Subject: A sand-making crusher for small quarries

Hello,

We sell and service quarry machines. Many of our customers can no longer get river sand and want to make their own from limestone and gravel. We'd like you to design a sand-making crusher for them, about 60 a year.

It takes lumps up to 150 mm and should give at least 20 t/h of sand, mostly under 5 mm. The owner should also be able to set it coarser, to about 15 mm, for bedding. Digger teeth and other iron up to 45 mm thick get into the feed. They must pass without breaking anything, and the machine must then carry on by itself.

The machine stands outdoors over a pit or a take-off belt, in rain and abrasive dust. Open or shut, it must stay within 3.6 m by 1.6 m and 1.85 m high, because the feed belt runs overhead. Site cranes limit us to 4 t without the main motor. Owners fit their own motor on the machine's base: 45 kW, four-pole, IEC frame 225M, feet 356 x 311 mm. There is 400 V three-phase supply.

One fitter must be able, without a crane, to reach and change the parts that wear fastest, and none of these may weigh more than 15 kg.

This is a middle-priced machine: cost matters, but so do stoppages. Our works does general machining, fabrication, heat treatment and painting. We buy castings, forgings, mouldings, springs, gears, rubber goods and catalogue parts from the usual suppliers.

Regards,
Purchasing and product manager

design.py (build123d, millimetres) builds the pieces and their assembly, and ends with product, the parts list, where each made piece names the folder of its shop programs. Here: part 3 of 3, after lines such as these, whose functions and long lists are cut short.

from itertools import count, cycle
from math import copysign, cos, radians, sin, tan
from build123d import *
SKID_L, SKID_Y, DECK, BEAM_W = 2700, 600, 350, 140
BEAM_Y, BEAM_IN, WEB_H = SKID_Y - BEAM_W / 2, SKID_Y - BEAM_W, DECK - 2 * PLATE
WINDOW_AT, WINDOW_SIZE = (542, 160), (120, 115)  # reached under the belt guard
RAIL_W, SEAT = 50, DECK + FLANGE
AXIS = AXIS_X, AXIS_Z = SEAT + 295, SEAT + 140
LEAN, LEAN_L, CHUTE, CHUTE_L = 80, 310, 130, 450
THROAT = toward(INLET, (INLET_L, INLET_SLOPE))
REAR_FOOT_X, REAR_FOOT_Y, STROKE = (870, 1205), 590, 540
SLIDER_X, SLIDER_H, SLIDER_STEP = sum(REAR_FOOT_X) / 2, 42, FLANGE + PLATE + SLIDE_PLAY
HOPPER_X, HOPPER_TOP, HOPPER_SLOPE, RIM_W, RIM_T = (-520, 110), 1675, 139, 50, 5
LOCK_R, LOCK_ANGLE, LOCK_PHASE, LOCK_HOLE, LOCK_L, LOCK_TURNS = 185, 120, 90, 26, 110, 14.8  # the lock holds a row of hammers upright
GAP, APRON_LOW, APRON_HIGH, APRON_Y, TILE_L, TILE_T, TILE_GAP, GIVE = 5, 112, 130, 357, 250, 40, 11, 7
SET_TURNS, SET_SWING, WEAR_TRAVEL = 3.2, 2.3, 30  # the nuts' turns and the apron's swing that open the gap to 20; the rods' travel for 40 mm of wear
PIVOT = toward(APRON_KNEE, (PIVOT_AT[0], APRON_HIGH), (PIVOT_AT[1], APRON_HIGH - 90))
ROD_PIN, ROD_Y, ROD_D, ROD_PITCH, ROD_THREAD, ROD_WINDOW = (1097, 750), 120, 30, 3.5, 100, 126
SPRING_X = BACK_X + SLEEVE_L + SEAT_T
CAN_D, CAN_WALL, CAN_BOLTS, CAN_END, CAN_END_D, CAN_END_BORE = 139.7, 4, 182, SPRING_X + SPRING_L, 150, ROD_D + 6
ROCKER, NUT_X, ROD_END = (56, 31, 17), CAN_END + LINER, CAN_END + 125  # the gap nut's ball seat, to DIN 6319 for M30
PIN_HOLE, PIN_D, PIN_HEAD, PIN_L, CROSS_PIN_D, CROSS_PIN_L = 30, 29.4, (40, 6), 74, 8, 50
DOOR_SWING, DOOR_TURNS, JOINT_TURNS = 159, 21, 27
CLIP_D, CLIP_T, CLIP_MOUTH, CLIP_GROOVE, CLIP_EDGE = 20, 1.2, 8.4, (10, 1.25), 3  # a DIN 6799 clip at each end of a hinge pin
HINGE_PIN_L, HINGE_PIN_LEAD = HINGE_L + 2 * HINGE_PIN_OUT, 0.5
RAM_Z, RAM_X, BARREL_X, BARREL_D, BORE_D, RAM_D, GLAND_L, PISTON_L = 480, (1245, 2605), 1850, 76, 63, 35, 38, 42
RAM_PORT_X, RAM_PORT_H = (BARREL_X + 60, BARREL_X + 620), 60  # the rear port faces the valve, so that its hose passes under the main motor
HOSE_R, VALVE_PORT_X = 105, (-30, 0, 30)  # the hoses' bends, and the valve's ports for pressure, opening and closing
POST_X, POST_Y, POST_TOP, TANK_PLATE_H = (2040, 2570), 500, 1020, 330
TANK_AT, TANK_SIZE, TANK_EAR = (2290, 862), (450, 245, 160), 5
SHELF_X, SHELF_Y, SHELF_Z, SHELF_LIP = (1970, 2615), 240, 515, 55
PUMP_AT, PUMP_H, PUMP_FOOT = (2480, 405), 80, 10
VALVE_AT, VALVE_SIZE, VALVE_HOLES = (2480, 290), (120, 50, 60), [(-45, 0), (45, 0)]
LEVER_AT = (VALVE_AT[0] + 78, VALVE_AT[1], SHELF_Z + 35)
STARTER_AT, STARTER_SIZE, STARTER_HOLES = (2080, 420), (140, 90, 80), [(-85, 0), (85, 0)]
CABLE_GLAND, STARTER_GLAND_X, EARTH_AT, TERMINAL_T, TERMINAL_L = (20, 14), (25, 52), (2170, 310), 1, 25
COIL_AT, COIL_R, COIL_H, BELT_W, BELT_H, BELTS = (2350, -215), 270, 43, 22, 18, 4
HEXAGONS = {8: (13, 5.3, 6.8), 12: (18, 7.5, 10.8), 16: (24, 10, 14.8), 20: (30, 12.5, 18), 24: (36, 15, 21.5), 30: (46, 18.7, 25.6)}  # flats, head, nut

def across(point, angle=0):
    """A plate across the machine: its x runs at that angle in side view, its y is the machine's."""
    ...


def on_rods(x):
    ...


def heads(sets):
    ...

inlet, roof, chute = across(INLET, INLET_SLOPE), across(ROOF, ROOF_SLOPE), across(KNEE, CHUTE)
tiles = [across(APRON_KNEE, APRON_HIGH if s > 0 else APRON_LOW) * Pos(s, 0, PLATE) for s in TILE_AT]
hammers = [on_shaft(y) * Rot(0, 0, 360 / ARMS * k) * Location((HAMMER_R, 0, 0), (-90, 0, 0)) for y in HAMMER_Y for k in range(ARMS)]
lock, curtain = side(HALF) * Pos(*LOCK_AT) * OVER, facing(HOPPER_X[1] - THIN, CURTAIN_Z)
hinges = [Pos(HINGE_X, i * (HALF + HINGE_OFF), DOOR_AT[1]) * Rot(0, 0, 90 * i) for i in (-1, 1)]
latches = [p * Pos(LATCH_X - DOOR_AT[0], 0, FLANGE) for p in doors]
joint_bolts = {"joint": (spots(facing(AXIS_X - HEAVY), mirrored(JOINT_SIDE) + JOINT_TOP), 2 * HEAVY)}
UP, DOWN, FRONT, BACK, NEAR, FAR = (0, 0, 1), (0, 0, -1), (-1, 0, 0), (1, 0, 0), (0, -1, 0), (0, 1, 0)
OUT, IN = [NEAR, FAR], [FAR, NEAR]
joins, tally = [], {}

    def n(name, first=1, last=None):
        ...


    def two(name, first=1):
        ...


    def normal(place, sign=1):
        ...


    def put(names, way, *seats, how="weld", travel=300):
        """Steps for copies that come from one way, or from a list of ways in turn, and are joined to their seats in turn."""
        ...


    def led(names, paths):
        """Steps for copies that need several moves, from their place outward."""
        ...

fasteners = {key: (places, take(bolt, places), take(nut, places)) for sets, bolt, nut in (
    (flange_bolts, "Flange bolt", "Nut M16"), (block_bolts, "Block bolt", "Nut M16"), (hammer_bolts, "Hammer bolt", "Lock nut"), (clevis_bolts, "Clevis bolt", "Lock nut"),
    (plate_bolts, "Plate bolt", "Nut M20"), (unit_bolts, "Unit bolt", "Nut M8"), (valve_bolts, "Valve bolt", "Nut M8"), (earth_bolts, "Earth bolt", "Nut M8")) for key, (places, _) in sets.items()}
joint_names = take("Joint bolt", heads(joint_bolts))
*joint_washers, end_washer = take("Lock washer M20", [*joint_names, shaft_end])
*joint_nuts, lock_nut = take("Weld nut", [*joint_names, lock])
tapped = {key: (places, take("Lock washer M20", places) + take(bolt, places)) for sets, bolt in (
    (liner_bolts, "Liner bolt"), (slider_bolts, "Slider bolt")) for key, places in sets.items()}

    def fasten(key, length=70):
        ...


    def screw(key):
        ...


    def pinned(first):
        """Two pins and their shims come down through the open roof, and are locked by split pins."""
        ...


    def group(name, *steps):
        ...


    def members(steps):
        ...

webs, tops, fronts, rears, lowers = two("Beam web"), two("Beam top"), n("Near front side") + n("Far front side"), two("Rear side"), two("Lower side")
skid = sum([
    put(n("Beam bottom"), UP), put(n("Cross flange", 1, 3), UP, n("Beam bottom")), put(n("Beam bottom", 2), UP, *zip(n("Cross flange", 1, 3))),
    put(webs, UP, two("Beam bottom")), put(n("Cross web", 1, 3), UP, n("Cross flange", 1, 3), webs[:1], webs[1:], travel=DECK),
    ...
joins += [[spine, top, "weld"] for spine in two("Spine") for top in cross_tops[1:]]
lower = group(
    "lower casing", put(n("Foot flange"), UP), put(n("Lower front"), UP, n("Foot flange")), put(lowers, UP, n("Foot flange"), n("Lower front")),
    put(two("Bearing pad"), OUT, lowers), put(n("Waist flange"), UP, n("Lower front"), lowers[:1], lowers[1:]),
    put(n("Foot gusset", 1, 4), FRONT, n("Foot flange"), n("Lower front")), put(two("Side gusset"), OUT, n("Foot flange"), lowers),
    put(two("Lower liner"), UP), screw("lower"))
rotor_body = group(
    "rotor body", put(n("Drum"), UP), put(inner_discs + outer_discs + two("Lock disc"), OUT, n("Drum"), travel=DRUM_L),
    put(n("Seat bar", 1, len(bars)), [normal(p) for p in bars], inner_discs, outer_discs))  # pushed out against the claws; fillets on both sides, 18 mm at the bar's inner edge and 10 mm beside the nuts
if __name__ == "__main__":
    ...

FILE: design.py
    rotor_line = group(
        "rotor", put(n("Shaft"), UP), put(n("Locking assembly"), NEAR, n("Shaft"), how="press", travel=520),
        put(["@rotor body"], FAR, travel=1100), put(n("Locking assembly", 2), FAR, n("Shaft"), how="press", travel=520),
        put(n("Hammer", 1, len(hammers)), [normal(p, -1) for p in hammers], travel=60), fasten("hammer", 155),  # then balanced on its shaft to G6.3
        [{"put": n("Plummer block", k) + n("Bearing sleeve", k) + two("Labyrinth seal", 2 * k - 1), "from": way, "travel": 350} for k, way in enumerate(OUT, 1)])
    joins += [[ring, "Drum-1", "press"] for ring in two("Locking assembly")] + [[seal, "Shaft-1", "press"] for seal in n("Labyrinth seal", 1, 4)]
    joins += [[sleeve, "Shaft-1", "press"] for sleeve in two("Bearing sleeve")]  # slit sleeves, drawn tight on their tapers by locked nuts
    front = group(
        "front casing", put(n("Front wall"), UP), put(fronts, OUT, n("Front wall")), put(n("Waist flange", 2), DOWN, n("Front wall"), fronts[:1], fronts[1:]),
        put(n("Throat plate"), normal(across(THROAT, CHUTE - 180)), fronts[:1], fronts[1:]), put(n("Throat bar"), DOWN, n("Throat plate"), fronts[:1], fronts[1:]),
        put(n("Inlet flange"), normal(inlet), n("Front wall"), n("Throat plate"), fronts[:1], fronts[1:]), put(two("Joint flange"), OUT, fronts),
        put(two("Top flange"), OUT, fronts), put(n("Front gusset", 1, 4), FRONT, n("Front wall"), n("Waist flange", 2)),
        put(n("Gusset", 1, 4), OUT, fronts, n("Waist flange", 2)), put(n("Gusset", 5, 8), OUT, fronts, two("Joint flange")),
        put(n("Gusset", 9, 12), OUT, fronts, n("Inlet flange")), put(two("Gusset", 13), OUT, fronts, two("Top flange")), put(two("Hook", 5), OUT, fronts),
        put([lock_nut], FAR, fronts[1:]), put(n("Feed plate"), BACK, travel=800), screw("feed"))
    cover = group(
        "cover", put(n("Cover"), UP), put(n("Cover flange"), UP, n("Cover")), put(two("Gusset", 15), UP, n("Cover"), n("Cover flange")),
        put(n("Top liner"), DOWN), screw("top"))
    hopper_sides = two("Hopper side")
    hopper = group(
        "hopper", put(n("Hopper floor"), UP), put(hopper_sides, OUT, n("Hopper floor")), put(n("Hopper back"), BACK, hopper_sides[:1], hopper_sides[1:]),
        put(n("Hopper flange"), normal(inlet, -1), n("Hopper floor"), n("Hopper back"), hopper_sides[:1], hopper_sides[1:]),
        put(two("Rim side"), OUT, hopper_sides), put(two("Rim end"), [FRONT, BACK], n("Hopper floor") + n("Hopper back"), n("Rim side"), n("Rim side", 2)),
        put(n("Curtain") + n("Curtain bar"), UP, travel=700), fasten("curtain"))
    apron = group(
        "apron", put(n("Apron plate"), UP), put(n("Apron rib", 1, 4), BACK, n("Apron plate")),
        *[put(n("Impact plate", k), normal(p)) for k, p in enumerate(tiles[:2], 1)], fasten("apron"))
    rods = [group(f"rod {k}", put(n("Tension rod", k), UP), put(n("Rod eye", k), FRONT, n("Tension rod", k))) for k in (1, 2)]
    cans = [group(f"can {k}", put(n("Can flange", k), UP), put(n("Spring can", k), BACK, n("Can flange", k)), put(n("Can end", k), BACK, n("Spring can", k))) for k in (1, 2)]
    leaves = [group(f"door {k}", put(n("Door", k), UP), put(n("Knuckle", k), BACK, n("Door", k)),
                    put(n("Door handle", k), OUT[k - 1], n("Door", k)), put(n("Door boss", k), IN[k - 1], n("Door", k)),
                    put(n("Door gasket", k), IN[k - 1], n("Door", k), how="glue")) for k in (1, 2)]  # contact adhesive, on the painted door
    head = group("head", put(n("Head plate"), UP), put(two("Apron lug"), normal(tiles[2], -1), n("Head plate")))
    joins += [["Head plate-1", wall, "weld"] for wall in rears]
    rear = group(
        "rear casing", put(n("Back wall"), UP), put(rears, OUT, n("Back wall")), put(two("Back rib") + two("Stop rib"), BACK, n("Back wall")),
        put(["@head"], normal(roof)), put(n("Rear flange"), FRONT, rears[:1], rears[1:]), put(joint_nuts, BACK, n("Rear flange"), travel=40),
        put(two("Roof flange"), OUT, rears), put(n("Gusset", 17, 22), OUT, rears, two("Roof flange")), put(two("Rear foot"), OUT, rears),
        put(n("Rear gusset", 1, 4), OUT, rears, two("Rear foot")), put(n("Hinge lug", 1, 4), [NEAR, NEAR, FAR, FAR], [rears[0], rears[0], rears[1], rears[1]]),
        put(["@door 1", "@door 2"], OUT), put(two("Hinge pin"), DOWN, travel=HINGE_PIN_L + 5), put(n("Hinge clip", 1, 4), [NEAR, NEAR, FAR, FAR], travel=40),
        put(n("Lap seal"), FRONT, n("Back wall"), how="glue"),
        put(two("Rear liner") + n("Back liner", 2), FRONT, travel=550), screw("rear"), screw("back"), put(n("Impact plate", 3), normal(tiles[2])), fasten("head"),
        put(two("Lock washer M12") + two("Door bolt"), OUT, travel=40), put(["@rod 1", "@rod 2"], BACK), led(["@apron"], [[(0, 0, -100), (-600, 0, 0)]]),
        pinned(1), pinned(3), put(two("Seat sleeve") + two("Boot") + two("Spring seat") + two("Spring") + ["@can 1", "@can 2"], BACK, travel=400),
        put(n("Lock washer M12", 3, 6) + n("Can bolt", 1, 4), BACK, travel=40),
        put(two("Gap nut") + two("Check nut"), BACK, travel=110), put(n("Roof"), normal(roof)), fasten("roof"))
    block_places, block_screws, block_nuts = fasteners["block"]
    to_window = WINDOW_AT[1] - DECK - 33  # the front bolts pass the window
    block_paths = [[(0, 0, to_window), (WINDOW_AT[0] - x, 0, 0), (0, copysign(150, y), 0)] if x < AXIS_X else [(0, 0, to_window), (0, 3 * (y - copysign(BEAM_Y, y)), 0)]
                   for x, y, _ in (p.position for p in block_places)]
    order = sum([
        skid, lower, put(["@lower casing"], UP), fasten("foot"), rotor_body, rotor_line, put(["@rotor"], UP, travel=1000),
        led(block_screws, block_paths), put(block_nuts, UP, travel=45),
        front, put(["@front casing"], UP), fasten("waist"), cover, put(["@cover"], BACK, travel=520), fasten("cover"),
        led(n("Near front liner") + n("Far front liner"), [[(20, 0, 115), (600, 0, 0), (0, 0, 800)]] * 2), put(two("Upper liner"), BACK, travel=800), screw("front"),
        put(n("Jam nut") + n("Lock screw"), FAR, travel=LOCK_L + 5),
        hopper, put(["@hopper"], normal(inlet)), fasten("inlet"), apron, *rods, *cans, *leaves, head, rear,
        [{"put": ["Cylinder barrel-1", "Piston rod-1"], "from": UP, "travel": 700},
         {"put": ["@rear casing"], "path": [(450, 0, 0), (0, 0, 1400)], "aside": {"Piston rod-1": (STROKE, 0, 0)}}],
        led(two("Slider"), [[(400, 0, 0), (0, i * 60, 0)] for i in (1, -1)]), screw("slider"), fasten("clevis", 95), put(joint_washers + joint_names, FRONT, travel=70),
        put(two("Guide pin"), FRONT, two("Joint flange"), travel=70),  # set through both flanges of the shut casing, welded and touched up
        put(n("Pump unit"), UP), fasten("pump", 35), [{"put": ["Valve-1", "Valve lever-1"], "from": UP, "travel": 300}], fasten("valve", 85),
        put(n("Starter"), UP), fasten("starter", 35), put(n("Earth terminal"), UP), fasten("earth", 25), put(n("Oil tank"), UP), fasten("tank", 35),
        put(n("Guard back"), NEAR), put(n("Lock washer M12", 7, 11) + n("Guard bolt", 1, 5), NEAR, travel=40),
        put(n("Pulley key"), BACK), group("pulley", put(n("Pulley"), UP), put(n("Taper bush"), NEAR, n("Pulley"), how="press")),
        put(["@pulley"] + n("End plate") + [end_washer] + n("End bolt"), NEAR),
        group("belt guard", put(n("Guard front"), UP), put(two("Guard rim"), FAR, n("Guard front")),
              put(two("Guard end"), FAR, n("Guard front"), n("Guard rim"), n("Guard rim", 2))),
        put(["@belt guard"], NEAR), put(n("Lock washer M12", 12, 14) + n("Guard bolt", 6, 8), NEAR, travel=40),
        put(n("V-belt"), UP, n("Stand rail"), n("Stand rail", 2), how="rests"),
        *[put(n("V-belt", k), UP, n("V-belt", k - 1), how="rests") for k in range(2, BELTS + 1)]], [])
    joins += [["Taper bush-1", "Shaft-1", "press"]]

    # ---------- Pieces ----------

    GREY, RED = "#7d888f paint", "#d42a22 paint"
    MILD, WEAR = "mild steel S235", "wear steel 450 HB"
    made = {
        (MILD, GREY): """Beam bottom, Beam web, Beam top, Beam end, Stiffener, Pocket back, Spine, Cross web, Cross flange, Front cross flange, Bulkhead, Hook, Rail,
            Stand leg, Stand rail, Cylinder lug, Tank post, Tank plate, Shelf leg, Shelf, Foot flange, Bearing pad, Lower side, Lower front,
            Waist flange, Foot gusset, Side gusset, Near front side, Far front side, Front wall, Throat plate, Throat bar, Inlet flange, Top flange, Joint flange, Guide pin,
            Front gusset, Gusset, Cover, Cover flange, Hopper flange, Hopper side, Hopper floor, Hopper back, Curtain bar, Rear side, Back wall, Back rib, Stop rib, Rear flange, Roof flange, Roof,
            Head plate, Apron lug, Rear foot, Rear gusset, Door, Door boss, Door handle, Knuckle, Hinge lug, Apron plate, Apron rib, Can flange, Spring can, Can end,
            Guard post, Guard foot, Guard stay, Guard back, Guard front, Guard rim, Guard end""",
        (MILD, RED): "Rim side, Rim end",
        (WEAR, "dark steel"): "Lower liner, Near front liner, Far front liner, Upper liner, Rear liner, Back liner, Feed plate, Top liner, Impact plate",
        ("structural steel S355", "dark steel"): "Drum, Rotor disc, Lock disc, Seat bar",
        ("structural steel S355", "zinc steel"): "Rod eye, Tension rod, Seat sleeve, Spring seat", (MILD, "zinc steel"): "Hinge pin",
        ("alloy steel 42CrMo4", "zinc steel"): "Pin", ("steel C45", RED): "End plate",
        ("alloy steel 42CrMo4", "steel"): "Shaft", ("alloy steel 42CrMo4", "dark steel"): "Hammer", ("spring steel", "black paint"): "Spring",
        ("ductile iron", "dark steel"): "Slider", ("foam", "black rubber"): "Door gasket, Lap seal", ("rubber NR", "black rubber"): "Curtain"}
    pieces = {name: {"folder": name.lower().replace(" ", "_"), "material": material, "finish": finish}
              for (material, finish), names in made.items() for name in map(str.strip, names.split(","))}
    pieces |= {name: {"bought": size, "finish": GREY} for name, size in {
        "Flange bolt": "ISO4017 M16x55", "Slider bolt": "ISO4017 M20x50", "Block bolt": "ISO4017 M16x100", "Nut M16": "ISO7040 M16", "Liner bolt": "ISO4017 M20x30",
        "Joint bolt": "ISO4017 M20x65", "Weld nut": "ISO4032 M20", "Door bolt": "ISO4017 M12x35", "Can bolt": "ISO4017 M12x30", "Guard bolt": "ISO4017 M12x25"}.items()}
    pieces |= {name: {"bought": size} for name, size in {
        "Hammer bolt": "ISO4017 M24x150", "Lock nut": "ISO7040 M24", "Plate bolt": "ISO4017 M20x65", "Nut M20": "ISO7040 M20", "Lock screw": f"ISO4017 M20x{LOCK_L}", "Jam nut": "ISO4032 M20",
        "Unit bolt": "ISO4017 M8x30", "Valve bolt": "ISO4017 M8x80", "Earth bolt": "ISO4017 M8x20", "Nut M8": "ISO7040 M8"}.items()}
    BEARING, CYLINDER = "four-bolt plummer block 524-620 with spherical roller bearing 22320 K and adapter sleeve H 2320", "double-acting hydraulic cylinder 63/35 x 550, 160 bar"
    VALVE = "4/3 lever valve G3/8, spring centred, with relief valve set to 100 bar"
    pieces |= {
        "End bolt": {"bought": "ISO4017 M20x50", "finish": RED},
        **{name: {"bought": kind, "material": "steel", "finish": "zinc steel", "threads": [{"male": False, "d": ROD_D, "pitch": ROD_PITCH, "from": [0, 0, 0], "to": [0, 0, HEXAGONS[ROD_D][2]]}]}
           for name, kind in (("Gap nut", "hexagon nut M30 with captive ball seat"), ("Check nut", "hexagon nut ISO 4032 M30"))},
        "Locking assembly": {"bought": "self-centring locking assembly 90 x 130, 4500 N m", "material": "steel", "finish": "steel"},
        "Taper bush": {"bought": "taper bush 3535, bore 90 with keyway", "material": "cast iron", "finish": "dark steel"},
        "Clevis bolt": {"bought": "hexagon bolt with plain shank DIN 7990 M24x90", "material": "steel", "finish": "zinc steel",
                        "threads": [{"male": True, "d": 24, "pitch": 3, "from": [0, 0, -56], "to": [0, 0, -90]}]},
        "Lock washer M12": {"bought": "spring lock washer DIN 127 B 12", "material": "spring steel", "finish": GREY},
        "Lock washer M20": {"bought": "wedge-locking washer pair DIN 25201 for M20", "material": "steel", "finish": GREY},
        "Boot": {"bought": "folding boot of CR-coated fabric with rubber rim and hub, 139 / 38, 80 mm of stroke", "material": "fabric", "finish": "black rubber"},
        "Shim": {"bought": "shim ring DIN 988 30x42x1.5", "material": "steel", "finish": "steel"},
        "Earth terminal": {"bought": "ring terminal M8 for 2.5 mm2", "material": "copper", "finish": "tin"},
        "Starter": {"bought": "enclosed motor starter 400 V 2.5 to 4 A with circuit breaker, overload relay and no-volt release", "material": "ABS", "finish": "dark grey plastic", "grams": 700},
        "Split pin": {"bought": f"split pin ISO 1234 {CROSS_PIN_D}x{CROSS_PIN_L}", "material": "steel", "finish": "zinc steel", "set": True},
        "Hinge clip": {"bought": f"DIN6799 {CLIP_GROOVE[0]}"},
        "Pulley": {"bought": "V-belt pulley SPC 450 x 4 for taper bush 3535", "material": "cast iron", "finish": "black paint"},
        "Pulley key": {"bought": "parallel key DIN 6885 A 25x14x90", "material": "steel C45", "finish": "steel"},
        "Plummer block": {"bought": BEARING, "material": "cast iron", "finish": GREY, "grams": 46000},
        "Bearing sleeve": {"bought": BEARING, "material": "steel", "finish": "steel", "grams": 8000},
        "Labyrinth seal": {"bought": "labyrinth seal ring TSN 620 S with rubber cord, for a 90 mm shaft", "material": "steel", "finish": "steel"},
        "Cylinder barrel": {"bought": CYLINDER, "material": "steel", "finish": GREY}, "Piston rod": {"bought": CYLINDER, "material": "steel", "finish": "chrome"},
        "Oil tank": {"bought": "pressed-steel oil tank 16 l with strainer and breather cap", "material": "steel", "finish": "#1c56c0 paint", "grams": 18000},
        "Pump unit": {"bought": "gear pump 1.6 cm3 on a two-pole motor IEC 80, 400 V 1.1 kW", "material": "aluminium", "finish": GREY, "grams": 16000},
        "Valve": {"bought": VALVE, "material": "cast iron", "finish": "black paint"}, "Valve lever": {"bought": VALVE, "material": "steel", "finish": "black paint"},
        "V-belt": {"bought": "V-belt SPC 4750", "material": "rubber", "finish": "#2e2d2b rubber"}}

    # ---------- What moves ----------

    def point(place):
        return tuple(round(v, 3) for v in place.position)

    bodies = {"frame": n("Beam web"), "lever": n("Valve lever"), "apron": members(apron), "lock screw": n("Lock screw"), "jam nut": n("Jam nut"),
              "rotor": [c for c in members(rotor_body + rotor_line) if not c.startswith("Plummer")] + ["Pulley key-1", "Pulley-1", "Taper bush-1", "End plate-1", end_washer, "End bolt-1"]}
    for k in (1, 2):
        bodies[f"rod {k}"] = members(rods[k - 1]) + [f"Seat sleeve-{k}", f"Spring seat-{k}", f"Pin-{k + 2}", f"Shim-{k + 2}", f"Split pin-{k + 2}"]
        bodies[f"door {k}"] = members(leaves[k - 1])
        bodies |= {nut: [nut] for nut in n("Gap nut", k) + n("Check nut", k)}
    loosened = dict(zip(joint_names + two("Door bolt"), heads(joint_bolts) + latches))
    bodies |= {name: [name, washer] for name, washer in zip(loosened, joint_washers + two("Lock washer M12"))}
    bodies["rear"] = [c for c in members(rear + head + cans[0] + cans[1]) + two("Slider") + tapped["slider"][1] + ["Piston rod-1", "Clevis bolt-1", fasteners["clevis"][2][0]]
                      if not any(c in body for body in bodies.values())]
    UNDONE = {name: JOINT_TURNS * 360 for name in joint_names}

    LOCKED, WORN = LOCK_TURNS * 360, -WEAR_TRAVEL / ROD_PITCH * 360

    def gap_nut(k, nut, most, after):
        """The screw joint of a nut on rod k: run in, it draws the apron back; run out, it lets it follow wear. The check nut locks the gap nut."""
        return {"name": f"{nut}-{k}", "type": "screw", "on": f"rod {k}", "moves": f"{nut}-{k}", "at": point(on_rods(NUT_X)[k - 1]), "axis": FRONT,
                "pitch": ROD_PITCH, "range": [WORN, most], "after": after, "holds_by": n("Gap nut", k) + n("Check nut", k)}

    def hose(*points, d=16, finish="black rubber"):
        return {"d": d, "finish": finish, "through": [["frame", p, way] for p, way in points]}

    valve_top, tank_floor, pump_z = SHELF_Z + VALVE_SIZE[2], TANK_AT[1] - TANK_SIZE[1] / 2, SHELF_Z + PUMP_H
    ports = [(VALVE_AT[0] + x, VALVE_AT[1] - VALVE_SIZE[1] / 2, SHELF_Z + 35) for x in VALVE_PORT_X]
    pump_end, pump_port, port_y, port_z = PUMP_AT[0] - 270, ports[0][0] - 2 * HOSE_R, *ports[0][1:]
    supply, feed = [(STARTER_AT[0] + x, STARTER_AT[1] + STARTER_SIZE[1] / 2 + CABLE_GLAND[1], SHELF_Z + 30) for x in STARTER_GLAND_X]
    product = {
        "name": "Hydraulic-opening fine impact crusher",
        "yearly": 60,
        "pieces": pieces,
        "bodies": bodies,
        "joins": joins,
        "joints": [
            {"name": "rotor", "type": "hinge", "on": "frame", "moves": "rotor", "at": (AXIS_X, 0, AXIS_Z), "axis": FAR},
            {"name": "open", "type": "slide", "on": "frame", "moves": "rear", "at": (SLIDER_X, 0, SEAT), "axis": BACK, "range": [0, STROKE], "after": UNDONE},  # the centred valve locks the oil
            {"name": "lever", "type": "hinge", "on": "frame", "moves": "lever", "at": LEVER_AT, "axis": FAR, "range": [-12, 12], "holds_by": "hand"},  # the valve's spring centres it
            {"name": "apron", "type": "hinge", "on": "rear", "moves": "apron", "at": (PIVOT[0], 0, PIVOT[1]), "axis": NEAR, "range": [0, GIVE], "holds_by": "load"},
            *[{"name": f"rod {k}", "type": "turn-slide", "on": "rear", "moves": f"rod {k}", "at": point(p), "axis": BACK, "about": FAR,
               "range": {"slide": [0, 35], "turn": [0, 6]}} for k, p in enumerate(on_rods(CAN_END - WEAR_TRAVEL), 1)],
            *[gap_nut(k, "Gap nut", SET_TURNS * 360, {"apron": SET_SWING, f"Check nut-{k}": WORN}) for k in (1, 2)], *[gap_nut(k, "Check nut", 0, {}) for k in (1, 2)],
            # For a change of hammers the lock screw is run into the far lock disc; its jam nut holds it in or out
            {"name": "lock", "type": "screw", "on": "frame", "moves": "lock screw", "at": point(lock), "axis": NEAR, "pitch": 2.5, "range": [0, LOCKED],
             "after": {"rotor": -LOCK_PHASE, "jam nut": LOCKED}, "holds_by": ["Jam nut-1", lock_nut]},
            {"name": "jam nut", "type": "screw", "on": "lock screw", "moves": "jam nut", "at": point(lock), "axis": FAR, "pitch": 2.5, "range": [0, LOCKED], "holds_by": ["Jam nut-1", lock_nut]},
            *[{"name": f"door {k}", "type": "hinge", "on": "rear", "moves": f"door {k}", "at": point(p), "axis": way, "range": [0, DOOR_SWING],
               "after": {f"Door bolt-{k}": DOOR_TURNS * 360}} for k, p, way in zip((1, 2), hinges, (UP, DOWN))],
            *[{"name": name, "type": "screw", "on": "rear", "moves": name, "at": point(loosened[name]), "axis": FRONT, "pitch": 2.5, "range": [0, UNDONE[name]], "comes_out": True} for name in joint_names],
            *[{"name": name, "type": "screw", "on": "rear", "moves": name, "at": point(loosened[name]), "axis": way, "pitch": 1.75, "range": [0, DOOR_TURNS * 360], "comes_out": True} for name, way in zip(two("Door bolt"), OUT)]],
        "loops": [{"between": ["apron", f"rod {k}"], "at": point(p), "axis": FAR} for k, p in enumerate(on_rods(ROD_PIN[0]), 1)],
        "stops": [{"joint": "open", "at": 0, "between": ["Rear flange-1", "Joint flange-1"]}, {"joint": "open", "at": STROKE, "between": ["Piston rod-1", "Cylinder barrel-1"]},
                  {"joint": "apron", "at": 0, "between": ["Gap nut-1", "Can end-1"]}, {"joint": "apron", "at": GIVE, "between": ["Apron rib-1", "Back wall-1"]},
                  *[{"joint": f"door {k}", "at": DOOR_SWING, "between": [f"Door handle-{k}", f"Rear side-{k}"]} for k in (1, 2)]],
        "slings": [[f"Boot-{k}", "rear", f"rod {k}"] for k in (1, 2)],
        "springs": [{"copy": f"Spring-{k}", "from": [f"rod {k}", point(a)], "to": ["rear", point(b)]} for k, a, b in zip((1, 2), on_rods(SPRING_X), on_rods(CAN_END))],

        "cables": [  # the first five are oil hoses, DN10 to EN 857 1SC, with swaged G3/8 ends
            hose(((pump_end - HOSE_R, PUMP_AT[1], tank_floor), DOWN), ((pump_end - HOSE_R, PUMP_AT[1], pump_z + HOSE_R), DOWN), ((pump_end, PUMP_AT[1], pump_z), BACK)),  # suction
            hose(((pump_port, PUMP_AT[1] - 46, pump_z), NEAR), ((pump_port, port_y, pump_z), NEAR), ((pump_port + HOSE_R, port_y - HOSE_R, (pump_z + port_z) / 2), (4, 0, -1)), (ports[0], FAR)),  # pressure
            hose(((VALVE_AT[0] - 10, VALVE_AT[1] + 10, valve_top), UP), ((VALVE_AT[0] - 10, PUMP_AT[1] - 35, tank_floor), UP)),  # return
            hose((ports[1], NEAR), ((2345, 130, port_z), FRONT), ((RAM_PORT_X[0] + 90, 60, RAM_Z + RAM_PORT_H + HOSE_R), (-3, -2, 0)), ((RAM_PORT_X[0], 0, RAM_Z + RAM_PORT_H), DOWN)),  # opens
            hose((ports[2], NEAR), ((RAM_PORT_X[1], RAM_PORT_H, RAM_Z), NEAR)),  # closes
            hose((supply, FAR), ((supply[0], SKID_Y + 40, DECK), DOWN), ((STARTER_AT[0] - 200, SKID_Y + 90, 6), FRONT), d=12),  # four-core supply
            hose((feed, FAR), ((TANK_AT[0], POST_Y + 30, pump_z + 40), BACK), ((PUMP_AT[0], PUMP_AT[1] + 35 + CABLE_GLAND[1], pump_z + 72), NEAR), d=12),  # to the pump's motor
            hose(((STARTER_AT[0], STARTER_AT[1] - STARTER_SIZE[1] / 2, SHELF_Z + 30), NEAR), ((EARTH_AT[0] - TERMINAL_L, EARTH_AT[1], SHELF_Z + 3.5), BACK),
                 d=4, finish="green plastic")],  # earths the frame on a bare spot
        "order": order,
        "carries": [{"on": two("Stand rail"), "newtons": 3500}, {"on": n("Hopper floor"), "newtons": 2500}],  # a 45 kW motor; a hopper full of stone
        "spec": {"size": [3270, 1460, HOPPER_TOP], "volts": 400, "watts": 1100,
                 "work": [{"drive": "open", "by": "fluid", "out": "open", "travel": STROKE, "newtons": 5000, "rated": 21000}],
                 "loads": [{"joint": "rotor", "newton_metres": 430}, {"on": "Pulley-1", "newtons": 8000, "way": BACK},  # 45 kW at 1000 rpm; the belts' pull
                           {"on": "Hammer-1", "newtons": 36000, "way": BACK}, {"in": "Cylinder barrel-1", "bar": 100}]},  # a hammer's centrifugal pull; the relief valve's setting
        "show": [{"move": {"rotor": 720}, "seconds": 1.4, "steady": True}, {"move": {"rotor": 1080, "apron": GIVE}, "seconds": 0.7, "steady": True},
                 {"move": {"rotor": 1440, "apron": 0}, "seconds": 0.7, "steady": True}, {"move": UNDONE, "seconds": 0.6}, {"move": {"lever": 12}, "seconds": 0.3},
                 {"move": {"open": STROKE}, "seconds": 1.6}, {"move": {"lever": 0, "rotor": 1800 - LOCK_PHASE, "jam nut": LOCKED}, "seconds": 1}, {"move": {"lock": LOCKED}, "seconds": 0.4}],
    }
